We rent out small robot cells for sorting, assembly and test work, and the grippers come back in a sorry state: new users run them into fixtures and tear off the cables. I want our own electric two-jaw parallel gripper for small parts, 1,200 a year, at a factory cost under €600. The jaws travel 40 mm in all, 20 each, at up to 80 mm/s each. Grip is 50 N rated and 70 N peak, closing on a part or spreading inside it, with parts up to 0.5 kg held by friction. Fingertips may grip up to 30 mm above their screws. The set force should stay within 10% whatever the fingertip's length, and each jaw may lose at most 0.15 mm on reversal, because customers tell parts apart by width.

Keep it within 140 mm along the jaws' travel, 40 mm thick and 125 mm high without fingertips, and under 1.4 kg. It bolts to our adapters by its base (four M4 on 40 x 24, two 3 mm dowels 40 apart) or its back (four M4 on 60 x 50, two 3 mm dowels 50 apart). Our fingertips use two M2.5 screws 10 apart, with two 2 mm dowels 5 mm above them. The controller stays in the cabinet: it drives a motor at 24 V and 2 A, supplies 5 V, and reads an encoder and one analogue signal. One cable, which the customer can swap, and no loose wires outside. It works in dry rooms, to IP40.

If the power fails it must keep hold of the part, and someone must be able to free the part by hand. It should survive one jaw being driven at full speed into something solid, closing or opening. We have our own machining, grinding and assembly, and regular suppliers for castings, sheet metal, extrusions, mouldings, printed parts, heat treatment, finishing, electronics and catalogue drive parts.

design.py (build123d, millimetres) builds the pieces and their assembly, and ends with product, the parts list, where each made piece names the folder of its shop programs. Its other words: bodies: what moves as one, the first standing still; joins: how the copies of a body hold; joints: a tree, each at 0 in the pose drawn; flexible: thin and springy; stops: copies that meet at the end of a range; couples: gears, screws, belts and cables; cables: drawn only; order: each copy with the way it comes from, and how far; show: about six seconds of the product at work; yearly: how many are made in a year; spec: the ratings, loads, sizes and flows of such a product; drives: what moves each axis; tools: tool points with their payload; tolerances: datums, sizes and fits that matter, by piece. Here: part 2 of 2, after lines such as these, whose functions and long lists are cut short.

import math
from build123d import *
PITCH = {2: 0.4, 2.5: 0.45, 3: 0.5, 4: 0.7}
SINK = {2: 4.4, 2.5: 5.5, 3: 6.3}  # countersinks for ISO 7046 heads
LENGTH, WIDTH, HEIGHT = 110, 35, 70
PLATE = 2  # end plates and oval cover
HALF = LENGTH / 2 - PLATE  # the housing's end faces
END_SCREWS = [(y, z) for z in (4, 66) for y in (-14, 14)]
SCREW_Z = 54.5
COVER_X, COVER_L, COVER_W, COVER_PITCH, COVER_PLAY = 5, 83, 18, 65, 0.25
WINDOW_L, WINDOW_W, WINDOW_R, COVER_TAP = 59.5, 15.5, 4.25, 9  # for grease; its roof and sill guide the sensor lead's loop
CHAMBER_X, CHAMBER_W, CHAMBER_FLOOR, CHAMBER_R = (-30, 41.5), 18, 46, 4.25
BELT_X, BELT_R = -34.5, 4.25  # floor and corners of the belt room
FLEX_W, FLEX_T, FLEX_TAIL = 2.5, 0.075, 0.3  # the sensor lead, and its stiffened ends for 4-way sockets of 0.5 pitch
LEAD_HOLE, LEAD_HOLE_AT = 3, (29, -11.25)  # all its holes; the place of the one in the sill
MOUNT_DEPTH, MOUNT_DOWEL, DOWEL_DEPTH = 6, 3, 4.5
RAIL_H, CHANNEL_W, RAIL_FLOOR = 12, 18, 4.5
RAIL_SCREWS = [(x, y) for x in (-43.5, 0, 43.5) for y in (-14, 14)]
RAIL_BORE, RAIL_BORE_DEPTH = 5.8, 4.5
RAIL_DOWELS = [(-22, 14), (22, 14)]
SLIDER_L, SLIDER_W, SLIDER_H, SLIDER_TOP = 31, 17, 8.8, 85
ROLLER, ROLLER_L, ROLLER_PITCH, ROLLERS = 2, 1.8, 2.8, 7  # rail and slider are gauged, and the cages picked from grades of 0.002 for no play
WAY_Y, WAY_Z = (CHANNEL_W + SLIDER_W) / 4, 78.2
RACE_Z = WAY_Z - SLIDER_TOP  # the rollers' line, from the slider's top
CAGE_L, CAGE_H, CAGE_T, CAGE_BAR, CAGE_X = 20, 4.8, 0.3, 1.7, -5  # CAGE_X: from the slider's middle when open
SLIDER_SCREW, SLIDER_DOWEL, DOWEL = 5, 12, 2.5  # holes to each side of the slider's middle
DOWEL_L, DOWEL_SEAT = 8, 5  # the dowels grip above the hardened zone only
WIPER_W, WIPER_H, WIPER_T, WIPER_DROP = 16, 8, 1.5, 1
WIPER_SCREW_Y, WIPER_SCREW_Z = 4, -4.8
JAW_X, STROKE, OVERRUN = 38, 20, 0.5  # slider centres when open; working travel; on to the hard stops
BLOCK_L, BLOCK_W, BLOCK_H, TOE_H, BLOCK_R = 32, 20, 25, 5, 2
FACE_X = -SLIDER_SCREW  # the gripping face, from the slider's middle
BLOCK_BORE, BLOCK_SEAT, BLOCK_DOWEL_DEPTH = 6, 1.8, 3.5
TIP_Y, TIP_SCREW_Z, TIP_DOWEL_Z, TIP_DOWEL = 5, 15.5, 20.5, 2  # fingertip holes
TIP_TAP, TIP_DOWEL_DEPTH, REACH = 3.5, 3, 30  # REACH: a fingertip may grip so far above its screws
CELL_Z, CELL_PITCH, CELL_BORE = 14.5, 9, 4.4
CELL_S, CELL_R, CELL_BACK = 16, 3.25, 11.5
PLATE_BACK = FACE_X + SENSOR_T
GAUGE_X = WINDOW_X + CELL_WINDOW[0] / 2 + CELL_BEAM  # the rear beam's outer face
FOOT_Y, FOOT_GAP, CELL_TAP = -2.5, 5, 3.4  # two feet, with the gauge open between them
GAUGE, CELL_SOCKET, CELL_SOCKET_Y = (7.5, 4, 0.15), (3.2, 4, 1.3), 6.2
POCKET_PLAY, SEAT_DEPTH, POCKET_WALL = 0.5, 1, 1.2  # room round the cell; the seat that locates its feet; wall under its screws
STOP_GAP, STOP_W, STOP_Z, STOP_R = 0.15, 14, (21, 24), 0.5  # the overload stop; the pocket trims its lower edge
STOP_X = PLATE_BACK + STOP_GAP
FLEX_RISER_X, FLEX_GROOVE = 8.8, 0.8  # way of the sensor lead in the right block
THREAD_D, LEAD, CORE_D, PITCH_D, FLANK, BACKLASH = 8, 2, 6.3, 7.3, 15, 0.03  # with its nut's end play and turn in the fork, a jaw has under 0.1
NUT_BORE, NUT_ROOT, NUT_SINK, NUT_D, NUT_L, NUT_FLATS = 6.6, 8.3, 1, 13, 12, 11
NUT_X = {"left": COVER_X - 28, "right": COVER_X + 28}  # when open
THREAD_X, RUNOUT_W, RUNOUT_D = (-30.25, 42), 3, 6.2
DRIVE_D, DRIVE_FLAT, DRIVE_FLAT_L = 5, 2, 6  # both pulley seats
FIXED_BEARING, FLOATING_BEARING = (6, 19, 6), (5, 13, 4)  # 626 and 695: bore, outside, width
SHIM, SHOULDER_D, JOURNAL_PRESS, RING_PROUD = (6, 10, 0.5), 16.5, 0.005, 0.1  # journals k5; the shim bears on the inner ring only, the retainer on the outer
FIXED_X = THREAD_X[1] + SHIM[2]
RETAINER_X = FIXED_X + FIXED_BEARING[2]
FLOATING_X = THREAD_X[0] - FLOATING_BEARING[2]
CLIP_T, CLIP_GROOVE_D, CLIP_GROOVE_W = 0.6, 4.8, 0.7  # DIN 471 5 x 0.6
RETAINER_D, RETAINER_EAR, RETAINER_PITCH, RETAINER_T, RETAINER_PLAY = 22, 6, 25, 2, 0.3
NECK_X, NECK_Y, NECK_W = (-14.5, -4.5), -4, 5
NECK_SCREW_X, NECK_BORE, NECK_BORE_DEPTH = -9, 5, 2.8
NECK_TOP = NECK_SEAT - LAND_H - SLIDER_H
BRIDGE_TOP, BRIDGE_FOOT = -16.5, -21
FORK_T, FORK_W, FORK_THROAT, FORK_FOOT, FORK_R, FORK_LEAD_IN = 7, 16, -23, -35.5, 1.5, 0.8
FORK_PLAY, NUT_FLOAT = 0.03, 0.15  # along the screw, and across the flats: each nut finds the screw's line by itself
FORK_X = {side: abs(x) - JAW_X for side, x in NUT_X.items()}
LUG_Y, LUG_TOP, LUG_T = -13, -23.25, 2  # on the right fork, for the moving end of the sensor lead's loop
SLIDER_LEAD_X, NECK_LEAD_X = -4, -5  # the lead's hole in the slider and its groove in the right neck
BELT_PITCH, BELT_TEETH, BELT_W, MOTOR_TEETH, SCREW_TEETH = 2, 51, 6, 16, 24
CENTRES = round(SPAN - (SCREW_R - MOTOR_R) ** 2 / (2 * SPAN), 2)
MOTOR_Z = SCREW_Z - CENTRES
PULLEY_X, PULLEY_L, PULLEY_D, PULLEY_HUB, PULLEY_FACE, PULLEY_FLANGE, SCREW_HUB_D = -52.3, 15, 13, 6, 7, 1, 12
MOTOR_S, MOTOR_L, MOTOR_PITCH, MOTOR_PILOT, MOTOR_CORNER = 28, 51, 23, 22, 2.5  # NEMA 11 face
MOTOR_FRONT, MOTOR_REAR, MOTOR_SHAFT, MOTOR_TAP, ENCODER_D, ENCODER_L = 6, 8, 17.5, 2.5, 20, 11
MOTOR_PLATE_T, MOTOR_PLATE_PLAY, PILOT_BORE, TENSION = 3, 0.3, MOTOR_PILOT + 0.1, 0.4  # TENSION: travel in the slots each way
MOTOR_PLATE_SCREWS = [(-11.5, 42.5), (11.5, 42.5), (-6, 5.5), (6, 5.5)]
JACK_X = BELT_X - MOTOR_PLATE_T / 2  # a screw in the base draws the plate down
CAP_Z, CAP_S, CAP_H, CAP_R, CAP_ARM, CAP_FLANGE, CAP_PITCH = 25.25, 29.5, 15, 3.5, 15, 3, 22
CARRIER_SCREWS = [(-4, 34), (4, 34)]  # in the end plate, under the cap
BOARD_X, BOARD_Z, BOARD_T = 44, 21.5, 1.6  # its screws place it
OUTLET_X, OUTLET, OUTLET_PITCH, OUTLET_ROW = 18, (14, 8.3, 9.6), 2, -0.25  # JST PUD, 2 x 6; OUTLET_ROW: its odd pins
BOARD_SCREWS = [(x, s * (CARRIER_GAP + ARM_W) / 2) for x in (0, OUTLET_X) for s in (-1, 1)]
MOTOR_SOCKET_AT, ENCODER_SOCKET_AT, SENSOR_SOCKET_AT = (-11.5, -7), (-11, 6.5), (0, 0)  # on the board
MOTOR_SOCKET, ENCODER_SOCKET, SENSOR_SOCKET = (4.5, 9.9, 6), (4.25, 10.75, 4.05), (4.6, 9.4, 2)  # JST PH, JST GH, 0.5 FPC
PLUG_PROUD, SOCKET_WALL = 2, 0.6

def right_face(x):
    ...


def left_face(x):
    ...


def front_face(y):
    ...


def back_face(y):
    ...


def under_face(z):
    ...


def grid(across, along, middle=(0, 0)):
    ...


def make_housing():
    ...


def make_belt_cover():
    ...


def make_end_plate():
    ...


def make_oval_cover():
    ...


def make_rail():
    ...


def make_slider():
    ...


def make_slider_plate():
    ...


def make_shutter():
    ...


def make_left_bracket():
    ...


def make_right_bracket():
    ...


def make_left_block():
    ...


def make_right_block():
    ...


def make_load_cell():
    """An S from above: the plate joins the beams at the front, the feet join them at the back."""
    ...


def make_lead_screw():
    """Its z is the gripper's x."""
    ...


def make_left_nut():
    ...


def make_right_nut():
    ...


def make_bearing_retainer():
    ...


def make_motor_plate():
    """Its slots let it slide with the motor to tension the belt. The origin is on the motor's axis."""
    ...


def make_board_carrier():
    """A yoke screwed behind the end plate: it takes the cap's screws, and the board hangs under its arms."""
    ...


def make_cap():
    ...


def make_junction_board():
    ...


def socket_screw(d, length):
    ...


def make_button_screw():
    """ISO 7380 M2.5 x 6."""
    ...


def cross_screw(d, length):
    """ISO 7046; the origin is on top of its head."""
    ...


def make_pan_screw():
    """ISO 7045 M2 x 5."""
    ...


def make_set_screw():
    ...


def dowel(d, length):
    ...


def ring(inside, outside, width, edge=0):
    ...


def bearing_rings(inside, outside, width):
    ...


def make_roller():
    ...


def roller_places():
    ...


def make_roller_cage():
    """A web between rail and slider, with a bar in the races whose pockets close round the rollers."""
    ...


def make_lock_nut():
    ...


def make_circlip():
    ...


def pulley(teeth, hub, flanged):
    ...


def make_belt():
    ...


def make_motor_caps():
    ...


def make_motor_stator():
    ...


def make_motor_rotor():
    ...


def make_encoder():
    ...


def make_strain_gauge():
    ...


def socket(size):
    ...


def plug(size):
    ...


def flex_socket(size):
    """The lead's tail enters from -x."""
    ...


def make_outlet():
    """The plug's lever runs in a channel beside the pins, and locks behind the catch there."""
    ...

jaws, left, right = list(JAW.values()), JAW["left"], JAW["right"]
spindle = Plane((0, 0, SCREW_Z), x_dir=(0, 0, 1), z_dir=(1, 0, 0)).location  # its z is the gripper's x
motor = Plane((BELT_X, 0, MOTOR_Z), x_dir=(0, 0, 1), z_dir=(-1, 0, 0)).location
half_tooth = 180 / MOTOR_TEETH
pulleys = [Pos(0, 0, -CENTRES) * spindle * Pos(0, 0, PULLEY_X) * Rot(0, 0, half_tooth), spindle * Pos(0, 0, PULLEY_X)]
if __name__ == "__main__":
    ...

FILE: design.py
    ends = [left_face(-HALF).location, right_face(HALF).location]
    wipers = [jaw * face.location for jaw in jaws for face in (left_face(-SLIDER_L / 2), right_face(SLIDER_L / 2))]
    cover = front_face(PLATE - WIDTH / 2).location * Pos(COVER_X, SCREW_Z)
    retainer = right_face(RETAINER_X).location * Pos(0, SCREW_Z)
    motor_plate = left_face(BELT_X).location * Pos(0, MOTOR_Z)
    cap = right_face(LENGTH / 2).location * Pos(0, CAP_Z)
    board, board_top = Pos(BOARD_X, 0, BOARD_Z), Pos(BOARD_X, 0, BOARD_Z + BOARD_T)
    gauge = right * right_face(GAUGE_X).location * Pos(0, CELL_Z)
    rows = [jaw * Pos(CAGE_X, side * WAY_Y, RACE_Z) * Rot(0, 0, 90 - 90 * side) for jaw in jaws for side in (-1, 1)]

    slider, slider_plate, shutter, cage, roller = make_slider(), make_slider_plate(), make_shutter(), make_roller_cage(), make_roller()
    fixed_inner, fixed_outer = bearing_rings(*FIXED_BEARING)
    floating_inner, floating_outer = bearing_rings(*FLOATING_BEARING)
    m2x4, m25x5, m25x8, m25x10 = socket_screw(2, 4), socket_screw(2.5, 5), socket_screw(2.5, 8), socket_screw(2.5, 10)
    m3x6, m3x10, m3x12 = socket_screw(3, 6), socket_screw(3, 10), socket_screw(3, 12)
    cross_m2, cross_m25, cross_m3 = cross_screw(2, 4), cross_screw(2.5, 6), cross_screw(3, 6)
    rail_dowel, block_dowel = dowel(MOUNT_DOWEL, 8), dowel(DOWEL, DOWEL_L)
    set_screw, button_screw, pan_screw = make_set_screw(), make_button_screw(), make_pan_screw()

    assembly = Compound(children=[
        Location() * make_housing(),  # Housing-1
        ends[0] * make_belt_cover(),  # Belt cover-1
        ends[1] * make_end_plate(),  # End plate-1
        *[end * Pos(y, z, PLATE) * cross_m25 for end in ends for y, z in END_SCREWS],  # End screw
        cover * make_oval_cover(),  # Oval cover-1
        *[cover * Pos(s * COVER_PITCH / 2, 0, PLATE) * cross_m3 for s in (-1, 1)],  # Cover screw
        Pos(0, 0, HEIGHT) * make_rail(),  # Rail-1
        *[Pos(x, y, HEIGHT + RAIL_H - RAIL_BORE_DEPTH) * m3x12 for x, y in RAIL_SCREWS],  # Rail screw
        *[Pos(x, y, HEIGHT - DOWEL_DEPTH) * rail_dowel for x, y in RAIL_DOWELS],  # Rail dowel
        *[jaw * slider for jaw in jaws],  # Slider
        *[row * cage for row in rows],  # Roller cage
        *[row * at * roller for row in rows for at in roller_places()],  # Roller
        *[at * slider_plate for at in wipers],  # Slider plate
        *[at * Pos(s * WIPER_SCREW_Y, WIPER_SCREW_Z, WIPER_T) * cross_m2 for at in wipers for s in (-1, 1)],  # Slider screw
        *[jaw * Pos(s * SLIDER_DOWEL, 0, -DOWEL_SEAT) * block_dowel for jaw in jaws for s in (-1, 1)],  # Block dowel
        *[jaw * Pos(0, 0, HEIGHT + RAIL_FLOOR - SLIDER_TOP) * shutter for jaw in jaws],  # Shutter
        left * make_left_bracket(),  # Left bracket-1
        right * make_right_bracket(),  # Right bracket-1
        *[jaw * Pos(NECK_SCREW_X, NECK_Y, -NECK_BORE_DEPTH) * m25x10 for jaw in jaws],  # Bracket screw
        left * make_left_block(),  # Left block-1
        right * make_right_block(),  # Right block-1
        *[jaw * Pos(s * SLIDER_SCREW, 0, BLOCK_SEAT) * m3x6 for jaw in jaws for s in (-1, 1)],  # Block screw
        right * make_load_cell(),  # Load cell-1
        gauge * make_strain_gauge(),  # Strain gauge-1
        gauge * Pos(CELL_SOCKET_Y, 0) * flex_socket(CELL_SOCKET),  # Cell socket-1
        *[right * right_face(CELL_BACK + POCKET_WALL).location * Pos(0, CELL_Z + s * CELL_PITCH / 2) * m2x4 for s in (-1, 1)],  # Cell screw
        spindle * make_lead_screw(),  # Lead screw-1
        spindle * Pos(0, 0, NUT_X["left"]) * make_left_nut(),  # Left nut-1
        spindle * Pos(0, 0, NUT_X["right"]) * make_right_nut(),  # Right nut-1
        spindle * Pos(0, 0, THREAD_X[1]) * ring(*SHIM),  # Shim-1
        spindle * Pos(0, 0, FIXED_X) * fixed_inner,  # Fixed bearing inner-1
        spindle * Pos(0, 0, FIXED_X) * fixed_outer,  # Fixed bearing outer-1
        spindle * Pos(0, 0, RETAINER_X) * make_lock_nut(),  # Lock nut-1
        spindle * Pos(0, 0, FLOATING_X) * floating_inner,  # Floating bearing inner-1
        spindle * Pos(0, 0, FLOATING_X) * floating_outer,  # Floating bearing outer-1
        spindle * Pos(0, 0, FLOATING_X - CLIP_T) * make_circlip(),  # Circlip-1
        retainer * make_bearing_retainer(),  # Bearing retainer-1
        *[retainer * Pos(s * RETAINER_PITCH / 2, 0, RETAINER_T) * button_screw for s in (-1, 1)],  # Retainer screw
        motor * make_motor_caps(),  # Motor caps-1
        motor * make_motor_stator(),  # Motor stator-1
        motor * Rot(0, 0, -half_tooth) * make_motor_rotor(),  # Motor rotor-1
        motor * make_encoder(),  # Encoder-1
        motor_plate * make_motor_plate(),  # Motor plate-1
        *[motor_plate * Pos(y, z, MOTOR_PLATE_T) * m25x5 for y, z in grid(MOTOR_PITCH, MOTOR_PITCH)],  # Motor screw
        *[motor_plate * Pos(y, z - MOTOR_Z, MOTOR_PLATE_T) * m25x8 for y, z in MOTOR_PLATE_SCREWS],  # Tension screw
        under_face(0).location * Pos(JACK_X, 0) * cross_screw(2, 6),  # Jack screw-1
        pulleys[0] * pulley(MOTOR_TEETH, PULLEY_D, True),  # Pulley-1
        pulleys[1] * pulley(SCREW_TEETH, SCREW_HUB_D, False),  # Screw pulley-1
        *[at * face.location * Pos(0, PULLEY_HUB / 2) * set_screw for at in pulleys for face in (right_face(DRIVE_FLAT + 3), back_face(DRIVE_D / 2 + 3))],  # Pulley set screw
        Pos(0, 0, -CENTRES) * spindle * Pos(0, 0, PULLEY_X + PULLEY_HUB + PULLEY_FLANGE + PULLEY_FACE / 2) * make_belt(),  # Belt-1
        ends[1] * Pos(0, CAP_Z) * make_board_carrier(),  # Board carrier-1
        *[ends[1] * Pos(y, z, PLATE) * cross_m25 for y, z in CARRIER_SCREWS],  # Carrier screw
        board * make_junction_board(),  # Junction board-1
        *[board * Pos(x, y) * Rot(180, 0, 0) * pan_screw for x, y in BOARD_SCREWS],  # Board screw
        board * Pos(OUTLET_X, 0) * make_outlet(),  # Outlet-1
        board_top * Pos(*MOTOR_SOCKET_AT) * socket(MOTOR_SOCKET),  # Motor socket-1
        board_top * Pos(*MOTOR_SOCKET_AT) * plug(MOTOR_SOCKET),  # Motor plug-1
        board_top * Pos(*ENCODER_SOCKET_AT) * socket(ENCODER_SOCKET),  # Encoder socket-1
        board_top * Pos(*ENCODER_SOCKET_AT) * plug(ENCODER_SOCKET),  # Encoder plug-1
        board_top * Pos(*SENSOR_SOCKET_AT) * flex_socket(SENSOR_SOCKET),  # Sensor socket-1
        cap * make_cap(),  # Cap-1
        *[cap * Pos(y, z, CAP_FLANGE) * m3x10 for y, z in grid(CAP_PITCH, CAP_PITCH)],  # Cap screw
    ])


def copies(name, first, last=None):
    return [f"{name}-{k}" for k in range(first, (last or first) + 1)]


def made(folder, material, finish):
    return {"folder": folder, "material": material, "finish": finish}


def thread(male, d, start, end):
    return {"male": male, "d": d, "pitch": PITCH[d], "from": list(start), "to": list(end)}


def cross_screw_entry(d, length):
    return {"bought": f"countersunk cross screw ISO 7046 M{d}x{length}", "material": "stainless steel 304", "finish": "stainless steel", "grams": round(0.0065 * d * d * length + 0.003 * d**3, 2),
            "threads": [thread(True, d, (0, 0, (d - SINK[d]) / 2), (0, 0, -length))]}


def pulley_entry(name, hub, grams):
    return {"bought": name, "material": "aluminium 6061", "finish": "aluminium", "grams": grams,
            "threads": [thread(False, 3, *[(x * d / 2, y * d / 2, PULLEY_HUB / 2) for d in (DRIVE_D, hub)]) for x, y in ((1, 0), (0, 1))]}


def held(datums, band, face):
    """A plane face, held to plus or minus band from the datums."""
    return {"general": "ISO 2768-mK", "datums": [list(at) for at in datums], "features": [{"at": list(face), "place": band}]}


def fork_flank(side, s):
    return FORK_X[side] + s * FORK_T / 2, (NUT_D + FORK_W) / 4, SCREW_Z - SLIDER_TOP


def nut_shoulder(s):
    return 0, (NUT_D + NUT_FLATS) / 4, s * (FORK_T + FORK_PLAY) / 2


def put(names, way, travel=30, **more):
    return {"put": [names] if isinstance(names, str) else names, "from": list(way), "travel": travel, **more}


ABOVE, BELOW, LEFT, RIGHT, FRONT = (0, 0, 1), (0, 0, -1), (-1, 0, 0), (1, 0, 0), (0, -1, 0)


def carriage_copies(n):
    return [f"Slider-{n}", f"Shutter-{n}", f"Bracket screw-{n}", *copies("Block dowel", 2 * n - 1, 2 * n), *copies("Slider plate", 2 * n - 1, 2 * n), *copies("Slider screw", 4 * n - 3, 4 * n),
            *copies("Block screw", 2 * n - 1, 2 * n), *row_copies(2 * n - 1), *row_copies(2 * n)]


def row_copies(row):
    return [f"Roller cage-{row}", *copies("Roller", ROLLERS * (row - 1) + 1, ROLLERS * row)]


def plate_steps(k, way):
    return [put(f"Slider plate-{k}", way, 10), put(copies("Slider screw", 2 * k - 1, 2 * k), way, 10)]


def slider_group(n, inward):
    """The dowels are pressed home while the bare slider lies on the press's bed."""
    return {"group": f"slider {n}", "steps": [{"put": [f"Slider-{n}"]}, put(copies("Block dowel", 2 * n - 1, 2 * n), ABOVE, 20), *plate_steps(2 * n - 1, inward)]}


def carriage_steps(n, outward):
    """The slider runs in over its shutter; both cages follow by the races' lead-ins, and the outer plate shuts them in."""
    return [put(f"Shutter-{n}", ABOVE, 20), put(f"@slider {n}", outward, 40), *[put(row_copies(row), outward, 40) for row in (2 * n - 1, 2 * n)], *plate_steps(2 * n, outward)]


def on_jaw(x, y, z, *way):
    return ["right jaw", [JAW_X + x, y, SLIDER_TOP + z], list(way)]


MOTOR = "closed-loop stepper motor NEMA 11, 28 x 51, 0.12 N m, wound for 2 A at 24 V, shaft 5 cut to 17.5 with a flat, 1000-line encoder"
MOTOR_CONNECTOR, ENCODER_CONNECTOR = "JST PH connector, 4-way, keyed, 2 A", "JST GH connector, 6-way, latched, 1 A"
ROLLER_CAGE = "crossed roller cage for 2 mm ways, 20 long, with 7 captive rollers 2 x 1.8 of 62 HRC, graded"
SILVER, SHEET = "aluminium", "aluminium 5052-H32"
STOP_BAND, FORK_BAND = 0.02, 0.012  # plus or minus, on each of the two pieces
TURNS = 360 / LEAD  # degrees of the screw to a millimetre of each jaw
BOARD_TOP, MOTOR_TAIL = BOARD_Z + BOARD_T, BELT_X + MOTOR_L
MOTOR_PLUG, ENCODER_PLUG = ([BOARD_X + x, y, BOARD_TOP + size[2] + PLUG_PROUD] for (x, y), size in ((MOTOR_SOCKET_AT, MOTOR_SOCKET), (ENCODER_SOCKET_AT, ENCODER_SOCKET)))
LEAD_Z, LIE = MOTOR_Z + 13.5, 0.15  # the motor's lead under the roof; the sensor lead's middle over what it is stuck to
LOOP_X, LOOP_Y, SILL = 18, LEAD_HOLE_AT[1], SCREW_Z - WINDOW_W / 2
TAIL_X, BEND_X, FOLD = GAUGE_X + CELL_SOCKET[2] / 2, FORK_X["right"] + 2, 3.3  # the sensor lead in the cell, on the fork, and folded over the board
SIN, COS = math.sin(math.pi / MOTOR_TEETH), math.cos(math.pi / MOTOR_TEETH)  # the motor's pulley stands half a tooth on

product = {
    "name": "Electric parallel gripper, 40 mm stroke, with force control",
    "yearly": 1200,
    "pieces": {
        "Housing": made("housing", "aluminium 6061-T6", SILVER),
        "Belt cover": made("belt_cover", SHEET, SILVER),
        "End plate": made("end_plate", SHEET, SILVER),
        "Oval cover": made("oval_cover", SHEET, SILVER),
        "Rail": made("rail", "bearing steel 100Cr6", "blackened steel"),
        "Slider": made("slider", "bearing steel 100Cr6", "blackened steel"),
        "Slider plate": made("slider_plate", "steel DC01", "blackened steel"),
        "Shutter": made("shutter", "spring steel", "blackened spring steel"),
        "Left bracket": made("left_bracket", "steel C45", "blackened steel"),
        "Right bracket": made("right_bracket", "steel C45", "blackened steel"),
        "Left block": made("left_block", "aluminium 6061-T6", SILVER),
        "Right block": made("right_block", "aluminium 6061-T6", SILVER),
        "Load cell": made("load_cell", "stainless steel 17-4PH H900", "stainless steel"),
        "Lead screw": made("lead_screw", "stainless steel 303", "stainless steel"),
        "Left nut": made("left_nut", "phosphor bronze", "bronze"),
        "Right nut": made("right_nut", "phosphor bronze", "bronze"),
        "Bearing retainer": made("bearing_retainer", "stainless steel 304", "stainless steel"),
        "Motor plate": made("motor_plate", "stainless steel 304", "stainless steel"),
        "Board carrier": made("board_carrier", "aluminium 6061-T6", "aluminium"),
        "Junction board": made("junction_board", "FR4", "green plastic"),
        "Cap": made("cap", "PC-ABS", "#3c3c3c plastic"),
        "Motor caps": {"bought": MOTOR, "material": "die-cast aluminium", "finish": "aluminium", "grams": 24,
                       "threads": [thread(False, 2.5, (x, y, 0), (x, y, -MOTOR_TAP)) for x, y in grid(MOTOR_PITCH, MOTOR_PITCH)]},
        "Motor stator": {"bought": MOTOR, "material": "laminated steel", "finish": "black paint", "grams": 126},
        "Motor rotor": {"bought": MOTOR, "material": "steel", "finish": "ground steel", "grams": 50},
        "Encoder": {"bought": MOTOR, "material": "PC", "finish": "black plastic", "grams": 15},
        "Pulley": pulley_entry("timing pulley GT2, 16 teeth, 6 mm belt, bore 5", PULLEY_D, 3.3),
        "Screw pulley": pulley_entry("timing pulley GT2, 24 teeth, 6 mm belt, without flanges, hub 12, bore 5", SCREW_HUB_D, 4.7),
        "Belt": {"bought": "timing belt GT2, 6 wide, endless, 102 long, 51 teeth", "material": "rubber", "finish": "black rubber", "grams": 0.8, "flexible": True},
        "Fixed bearing inner": {"bought": "BEARING 626"},
        "Fixed bearing outer": {"bought": "BEARING 626"},
        "Floating bearing inner": {"bought": "BEARING 695"},
        "Floating bearing outer": {"bought": "BEARING 695"},
        "Shim": {"bought": "shim ring 6 x 10 x 0.5, steel", "material": "steel", "finish": "steel", "grams": 0.2},
        "Lock nut": {"bought": "ISO4035 M6x0.75"},
        "Circlip": {"bought": "shaft circlip DIN 471 5 x 0.6, groove 4.8 x 0.7", "material": "spring steel", "finish": "blackened spring steel", "grams": 0.09, "flexible": True},
        "Roller cage": {"bought": ROLLER_CAGE, "material": "acetal (POM)", "finish": "black plastic", "grams": 0.05},
        "Roller": {"bought": ROLLER_CAGE, "material": "bearing steel 100Cr6", "finish": "ground steel", "grams": 0.044},
        "Strain gauge": {"bought": "foil strain gauge, full bridge, 1000 ohm, encapsulated, with four wires", "material": "polyimide", "finish": "orange plastic", "grams": 0.01},
        "Cell socket": {"bought": "FPC connector, 4-way, 0.5 pitch, low, with flip lock, on a bondable terminal board", "material": "PA6", "finish": "#e4e1d8 plastic", "grams": 0.03},
        "Outlet": {"bought": "JST PUD connector B12B-PUDSS, socket for the controller's supply and signal cable, 2 x 6 way, keyed, with positive lock, 3 A a pin", "material": "PA6", "finish": "#e4e1d8 plastic", "grams": 1},
        "Motor socket": {"bought": MOTOR_CONNECTOR, "material": "PA6", "finish": "white plastic", "grams": 0.25},
        "Motor plug": {"bought": MOTOR_CONNECTOR, "material": "PA6", "finish": "white plastic", "grams": 0.25},
        "Encoder socket": {"bought": ENCODER_CONNECTOR, "material": "PA6", "finish": "white plastic", "grams": 0.2},
        "Encoder plug": {"bought": ENCODER_CONNECTOR, "material": "PA6", "finish": "white plastic", "grams": 0.2},
        "Sensor socket": {"bought": "FPC connector, 4-way, 0.5 pitch, with flip lock", "material": "PA6", "finish": "#e4e1d8 plastic", "grams": 0.1},
        "End screw": cross_screw_entry(2.5, 6),
        "Carrier screw": cross_screw_entry(2.5, 6),
        "Cover screw": cross_screw_entry(3, 6),
        "Jack screw": cross_screw_entry(2, 6),
        "Slider screw": cross_screw_entry(2, 4),
        "Rail screw": {"bought": "ISO4762 M3x12", "finish": "blackened steel"},
        "Bracket screw": {"bought": "ISO4762 M2.5x10"},  # class 12.9, at 1 N m
        "Block screw": {"bought": "ISO4762 M3x6"},
        "Cell screw": {"bought": "ISO4762 M2x4"},
        "Retainer screw": {"bought": "ISO7380 M2.5x6"},
        "Motor screw": {"bought": "ISO4762 M2.5x5"},  # 2 into the motor, the most that it allows
        "Tension screw": {"bought": "ISO4762 M2.5x8"},
        "Board screw": {"bought": "ISO7045 M2x5"},
        "Cap screw": {"bought": "ISO4762 M3x10", "finish": "stainless steel"},  # with a nylon patch, put in dry, at 0.15 N m over the patch's drag
        "Pulley set screw": {"bought": "ISO4026 M3x3"},
        "Rail dowel": {"bought": "ISO2338 3x8"},
        "Block dowel": {"bought": "ISO2338 2.5x8"},
    },
    # The overload stop's gap, and the forks' play between the shoulders of their nuts
    "tolerances": {
        "Right block": held([(0, 0, 0), (CELL_BACK, 0, CELL_Z), (-SLIDER_DOWEL, 0, TOE_H / 2)], STOP_BAND, (STOP_X, 0, STOP_Z[1] - STOP_R)),
        "Load cell": held([(CELL_BACK, CELL_S / 4, CELL_Z + CELL_PITCH / 2)], STOP_BAND, (PLATE_BACK, 0, STOP_Z[1] - STOP_R)),
        **{f"{side.title()} bracket": held([(NECK_X[0] + NECK_W / 2, NECK_Y, NECK_TOP), fork_flank(side, -1)], FORK_BAND, fork_flank(side, 1)) for side in NUT_X},
        **{f"{side.title()} nut": held([nut_shoulder(-1)], FORK_BAND, nut_shoulder(1)) for side in NUT_X},
    },
    "bodies": {
        "frame": ["Housing-1"],
        "left jaw": [*carriage_copies(1), "Left bracket-1", "Left nut-1", "Left block-1"],
        "right jaw": [*carriage_copies(2), "Right bracket-1", "Right nut-1", "Right block-1", "Load cell-1", "Strain gauge-1", "Cell socket-1", *copies("Cell screw", 1, 2)],
        "screw": ["Lead screw-1", "Shim-1", "Fixed bearing inner-1", "Floating bearing inner-1", "Lock nut-1", "Circlip-1", "Screw pulley-1", *copies("Pulley set screw", 3, 4)],
        "rotor": ["Motor rotor-1", "Pulley-1", *copies("Pulley set screw", 1, 2)],
    },
    # Lock nut, set screws and the screws of drive, guide and jaws have medium thread lock, which isn't listed
    "joins": [
        *[[f"Rail dowel-{n}", "Housing-1", "press"] for n in (1, 2)],
        *[[name, f"Slider-{n}", "press"] for n in (1, 2) for name in copies("Block dowel", 2 * n - 1, 2 * n)],
        ["Fixed bearing inner-1", "Lead screw-1", "press"],
        ["Floating bearing inner-1", "Lead screw-1", "press"],
        ["Strain gauge-1", "Load cell-1", "glue"],
        ["Cell socket-1", "Load cell-1", "glue"],
        *[[name, "Junction board-1", "solder"] for name in ("Outlet-1", "Motor socket-1", "Encoder socket-1", "Sensor socket-1")],
    ],
    "joints": [
        {"name": "left jaw", "type": "slide", "on": "frame", "moves": "left jaw", "at": [-JAW_X, 0, WAY_Z], "axis": [1, 0, 0], "range": [-OVERRUN, STROKE + OVERRUN]},
        {"name": "right jaw", "type": "slide", "on": "frame", "moves": "right jaw", "at": [JAW_X, 0, WAY_Z], "axis": [-1, 0, 0], "range": [-OVERRUN, STROKE + OVERRUN]},
        {"name": "screw", "type": "hinge", "on": "frame", "moves": "screw", "at": [FIXED_X, 0, SCREW_Z], "axis": [1, 0, 0]},
        {"name": "rotor", "type": "hinge", "on": "frame", "moves": "rotor", "at": [BELT_X, 0, MOTOR_Z], "axis": [1, 0, 0]},
    ],
    "stops": [{"joint": f"{side} jaw", "at": at, "between": [f"{side.title()} bracket-1", "Rail-1"]} for side in ("left", "right") for at in (-OVERRUN, STROKE + OVERRUN)],
    "couples": [
        {"follows": "screw", "drive": "left jaw", "ratio": TURNS, "between": ["Lead screw-1", "Left nut-1"], "left": True},
        {"follows": "right jaw", "drive": "screw", "ratio": 1 / TURNS, "between": ["Right nut-1", "Lead screw-1"]},
        {"follows": "rotor", "drive": "screw", "ratio": SCREW_TEETH / MOTOR_TEETH, "between": ["Pulley-1", "Screw pulley-1"], "belt": "Belt-1"},
    ],
    # At a thread friction of 0.15 (34% through belt and threads), 50 N on each jaw takes 0.063 N m at the motor and 70 N takes 0.088, of its 0.12;
    # the controller's current limit holds it to that. 3600 rpm, unloaded (16 V of back EMF), gives 80 mm/s.
    # At rest the threads lock themselves (lead angle 5 degrees, friction over 0.085); under shaking only the motor holds the grip.
    "drives": [{"joint": "left jaw", "by": ["Motor stator-1", "Motor rotor-1"], "rated": 50, "peak": 70, "speed": 80, "brake": False}],
    "tools": [{"on": "Left block-1", "at": [-JAW_X - FACE_X, 0, SLIDER_TOP + TIP_SCREW_Z], "payload_kg": 0.5}],  # an estimate, as are the forces: a quarter of what 50 N holds at a friction of 0.2
    # Supply: the separate controller takes 24 V, 2 A; it has the fuse and the current limits, and its stop circuit cuts the phases. Everything enters by the outlet (J1).
    # Motor phases, 24 V chopped, 2 A: controller's driver, J1, board, J2, four-core motor lead.
    # +5 V, 0.1 A: controller, J1, board, J3, six-core encoder lead; A and B go back as two differential pairs.
    # +5 V analogue, 10 mA: the same 5 V, filter, 3.3 V regulator, J4, flexible lead, cell socket, bridge; the amplifier's output goes back to the controller's converter.
    # The controller's cable locks in the outlet; its screen is earthed at the controller.
    # Each lead has a loop in the motor room, so that the end plate comes 20 off with its board to be unplugged.
    "cables": [
        {"d": 2, "finish": "red plastic", "through": [
            ["frame", [MOTOR_TAIL, 5, MOTOR_Z + 12], [1, 0, 0]],
            ["frame", [MOTOR_PLUG[0] + 7, 5, LEAD_Z], [1, 0, 0]],
            ["frame", [MOTOR_PLUG[0] + 13, -1, LEAD_Z], [0, -1, 0]],
            ["frame", [MOTOR_PLUG[0] + 7, MOTOR_PLUG[1], LEAD_Z], [-1, 0, 0]],
            ["frame", MOTOR_PLUG, [0, 0, -1]]]},
        {"d": 1.6, "finish": "black rubber", "through": [
            ["frame", [MOTOR_TAIL + ENCODER_L, -3.5, MOTOR_Z + 8.5], [1, 0, 0]],
            ["frame", [ENCODER_PLUG[0] + 7, -3.5, MOTOR_Z + 11], [1, 0, 0]],
            ["frame", [ENCODER_PLUG[0] + 12, 1.5, MOTOR_Z + 11], [0, 1, 0]],
            ["frame", [ENCODER_PLUG[0] + 7, ENCODER_PLUG[1], MOTOR_Z + 11], [-1, 0, 0]],
            ["frame", ENCODER_PLUG, [0, 0, -1]]]},
        # The gauge's four wires; with the gauge they get a silicone coat.
        {"d": 0.3, "finish": "red plastic", "through": [
            on_jaw(GAUGE_X + GAUGE[2], 0, CELL_Z + 1.6, 1, 1, 0),
            on_jaw(TAIL_X, 2, CELL_Z + 1.7, 0, 1, 0),
            on_jaw(TAIL_X, CELL_SOCKET_Y - CELL_SOCKET[0] / 2, CELL_Z + 1.7, 0, 1, 0)]},

        # The sensor lead: a flexible circuit of one layer of rolled copper, plugged at both ends. A fold behind the cell lets this come out to be unplugged.
        # Its adhesive back holds it on the fork's lug and on the window's sill; between them it rolls at a radius of 7.5, 100 times its thickness.
        # The loop moves at half the jaw's speed; its ends are given where they lie when open
        {"d": FLEX_T, "finish": "orange plastic", "through": [
            on_jaw(TAIL_X, CELL_SOCKET_Y - CELL_SOCKET[0] / 2, CELL_Z, 0, -1, 0),
            on_jaw(TAIL_X, FOOT_Y, CELL_Z, 0, -1, 0),
            on_jaw(TAIL_X, NECK_Y - 0.5, CELL_Z + 2, 0, 0, 1),
            on_jaw(TAIL_X, NECK_Y - 0.5, CELL_Z + 5.5, 0, 0, 1),
            on_jaw(TAIL_X + 2, NECK_Y - 0.5, CELL_Z + 5.5, 0, 0, -1),
            on_jaw(FLEX_RISER_X, NECK_Y, CELL_Z - CELL_S / 2, 0, 0, -1),
            on_jaw(FLEX_RISER_X, NECK_Y, FLEX_GROOVE + 1, 0, 0, -1),
            on_jaw(FLEX_RISER_X - 1.4, NECK_Y, FLEX_GROOVE / 2, -1, 0, 0),
            on_jaw(SLIDER_LEAD_X + 1, NECK_Y, FLEX_GROOVE / 2, -1, 0, 0),
            on_jaw(NECK_X[1], NECK_Y, -1, 0, 0, -1),
            on_jaw(NECK_X[1], NECK_Y, NECK_TOP, 0, 0, -1),
            on_jaw(NECK_LEAD_X - 0.6, NECK_Y, NECK_TOP - 2.2, 0, 0, -1),
            on_jaw(NECK_LEAD_X - 0.6, NECK_Y, BRIDGE_TOP + 1.2, 0, 0, -1),
            on_jaw(NECK_X[1], NECK_Y, BRIDGE_TOP + LIE, 1, 0, 0),
            on_jaw(BEND_X, 1 - FORK_W / 2, BRIDGE_TOP + 3 * LIE, 0, -1, 0),
            on_jaw(BEND_X, -FORK_W / 2 - 3 * LIE, BRIDGE_TOP - 1, 0, 0, -1),
            on_jaw(BEND_X, -FORK_W / 2 - LIE, LUG_TOP + 1.2, 0, 0, -1),
            on_jaw(BEND_X, -CHAMBER_W / 2, LUG_TOP + LIE, 0, -1, 0),
            on_jaw(FORK_X["right"], LOOP_Y, LUG_TOP + LIE, -1, 0, 0),
            on_jaw(LOOP_X - JAW_X, LOOP_Y, LUG_TOP + LIE, -1, 0, 0),
            ["frame", [LOOP_X, LOOP_Y, SILL + LIE], [1, 0, 0]],
            ["frame", [LEAD_HOLE_AT[0] - 1.4, LOOP_Y, SILL + LIE], [1, 0, 0]],
            ["frame", [*LEAD_HOLE_AT, SILL - 1.2], [0, 0, -1]],
            ["frame", [*LEAD_HOLE_AT, MOTOR_Z + 12.5], [0, 0, -1]],
            ["frame", [LEAD_HOLE_AT[0] + 3, LOOP_Y, BOARD_TOP + 1 + 3 * FOLD], [1, 0, 0]],
            ["frame", [BOARD_X + 1, LOOP_Y / 2, BOARD_TOP + 3 * FOLD], [0, 1, 0]],
            ["frame", [BOARD_X - 5, 0, BOARD_TOP + 3 * FOLD], [-1, 0, 0]],
            ["frame", [BOARD_X - 5, 0, BOARD_TOP + 1 + 2 * FOLD], [1, 0, 0]],
            ["frame", [BOARD_X + 1, 0, BOARD_TOP + 1 + 2 * FOLD], [1, 0, 0]],
            ["frame", [BOARD_X + 1, 0, BOARD_TOP + 1 + FOLD], [-1, 0, 0]],
            ["frame", [BOARD_X - 4, 0, BOARD_TOP + 1 + FOLD], [-1, 0, 0]],
            ["frame", [BOARD_X - 4, 0, BOARD_TOP + SENSOR_SOCKET[2] / 2], [1, 0, 0]],
            ["frame", [BOARD_X - SENSOR_SOCKET[0] / 2, 0, BOARD_TOP + SENSOR_SOCKET[2] / 2], [1, 0, 0]]]},
    ],
    # The sensor lead is stuck to the right bracket and goes up through the slider with its neck; once the guide is on, its loop is laid through the window.
    # The cell is gauged, coated and calibrated on the bench, and plugged as it goes in. Leads have no steps here
    "order": [
        {"put": ["Housing-1"]},
        put(copies("Rail dowel", 1, 2), ABOVE, 40),
        {"group": "spindle", "steps": [
            {"put": ["Lead screw-1"]},
            put("Left nut-1", LEFT, 36, lead=-LEAD, at=[0, 0, SCREW_Z]),
            put("Right nut-1", RIGHT, 30, lead=LEAD, at=[0, 0, SCREW_Z]),
            put("Shim-1", RIGHT),
            put(["Fixed bearing inner-1", "Fixed bearing outer-1"], RIGHT),
            put("Lock nut-1", RIGHT),
            put(["Floating bearing inner-1", "Floating bearing outer-1"], LEFT),
            put("Circlip-1", LEFT)]},
        put("@spindle", RIGHT, LENGTH),
        put("Bearing retainer-1", RIGHT),
        put(copies("Retainer screw", 1, 2), RIGHT),
        {"group": "motor", "steps": [
            {"put": ["Motor caps-1", "Motor stator-1", "Motor rotor-1", "Encoder-1"]},
            put("Motor plate-1", LEFT),
            put(copies("Motor screw", 1, 4), LEFT),
            {"group": "motor pulley", "steps": [{"put": ["Pulley-1"]}, put("Pulley set screw-1", (0, -SIN, COS), 10), put("Pulley set screw-2", (0, -COS, -SIN), 10)]},
            put("@motor pulley", LEFT),
            {"put": ["Belt-1"], "path": [[0, 0, -CENTRES], [-20, 0, 0]]}]},  # its wide end passes over the flange
        put("@motor", LEFT, 90),
        {"group": "screw pulley", "steps": [{"put": ["Screw pulley-1"]}, put("Pulley set screw-3", ABOVE, 10), put("Pulley set screw-4", FRONT, 10)]},
        put("@screw pulley", LEFT),  # into the slack belt; it is tightened from above
        put("Jack screw-1", BELOW, 15),  # it pulls the belt to 16 N a strand, against 24 N between the strands at stall
        put(copies("Tension screw", 1, 4), LEFT),
        slider_group(1, RIGHT),
        slider_group(2, LEFT),
        {"group": "guide", "steps": [
            {"put": ["Rail-1"]},
            *carriage_steps(1, LEFT),
            *carriage_steps(2, RIGHT),
            put(["Left bracket-1", "Right bracket-1"], BELOW),
            put(copies("Bracket screw", 1, 2), ABOVE)]},  # snug; tightened once the rail is down, with the sliders closed on a gauge block, so that each fork stands square on its nut
        put("@guide", ABOVE, 40),  # a setting comb through the window holds both nuts upright and in their places; the forks' lead-ins draw the sliders to them
        put(copies("Rail screw", 1, 6), ABOVE),
        put(["Left block-1", "Right block-1"], ABOVE),
        put(copies("Block screw", 1, 4), ABOVE, 40),
        {"group": "sensor", "steps": [{"put": ["Load cell-1"]}, put(["Strain gauge-1", "Cell socket-1"], RIGHT, 10)]},
        put("@sensor", LEFT, 25),
        put(copies("Cell screw", 1, 2), RIGHT),
        {"group": "board", "steps": [
            {"put": ["Junction board-1"]},
            put("Outlet-1", BELOW, 15),
            put(["Motor socket-1", "Encoder socket-1", "Sensor socket-1"], ABOVE, 15),
            put("Board carrier-1", ABOVE),
            put(copies("Board screw", 1, 4), BELOW)]},
        {"group": "end", "steps": [
            {"put": ["End plate-1"]},
            put("@board", LEFT),
            put(copies("Carrier screw", 1, 2), RIGHT),
            put("Cap-1", RIGHT),
            put(copies("Cap screw", 1, 4), RIGHT),
            put(["Motor plug-1", "Encoder plug-1"], ABOVE, 15)]},  # on their leads, with this end held 20 off the housing
        put("@end", RIGHT, 40),
        put(copies("End screw", 5, 8), RIGHT),
        put("Belt cover-1", LEFT),
        put(copies("End screw", 1, 4), LEFT),
        put("Oval cover-1", FRONT),
        put(copies("Cover screw", 1, 2), FRONT),
    ],
    "show": [
        {"move": {"left jaw": STROKE}, "seconds": 1.5},
        {"move": {"left jaw": 0}, "seconds": 1.2},
        {"move": {"left jaw": 0.6 * STROKE}, "seconds": 0.6},
        {"move": {"left jaw": 0.75 * STROKE}, "seconds": 1.5, "steady": True},
        {"move": {"left jaw": 0}, "seconds": 1.2},
    ],
    "spec": {
        "size": [LENGTH + CAP_H, WIDTH, SLIDER_TOP + BLOCK_H],
        "grams": 1200,
        "volts": 24,
        "watts": 48,
        "ip": 40,
        "loads": [{"on": name, "newtons": 70, "way": [way, 0, 0], "at": [s * (JAW_X + FACE_X), 0, SLIDER_TOP + TIP_SCREW_Z + REACH]}  # the peak grip at full reach, closing and spreading
                  for name, s in (("Left block-1", -1), ("Load cell-1", 1)) for way in (s, -s)],
    },
}
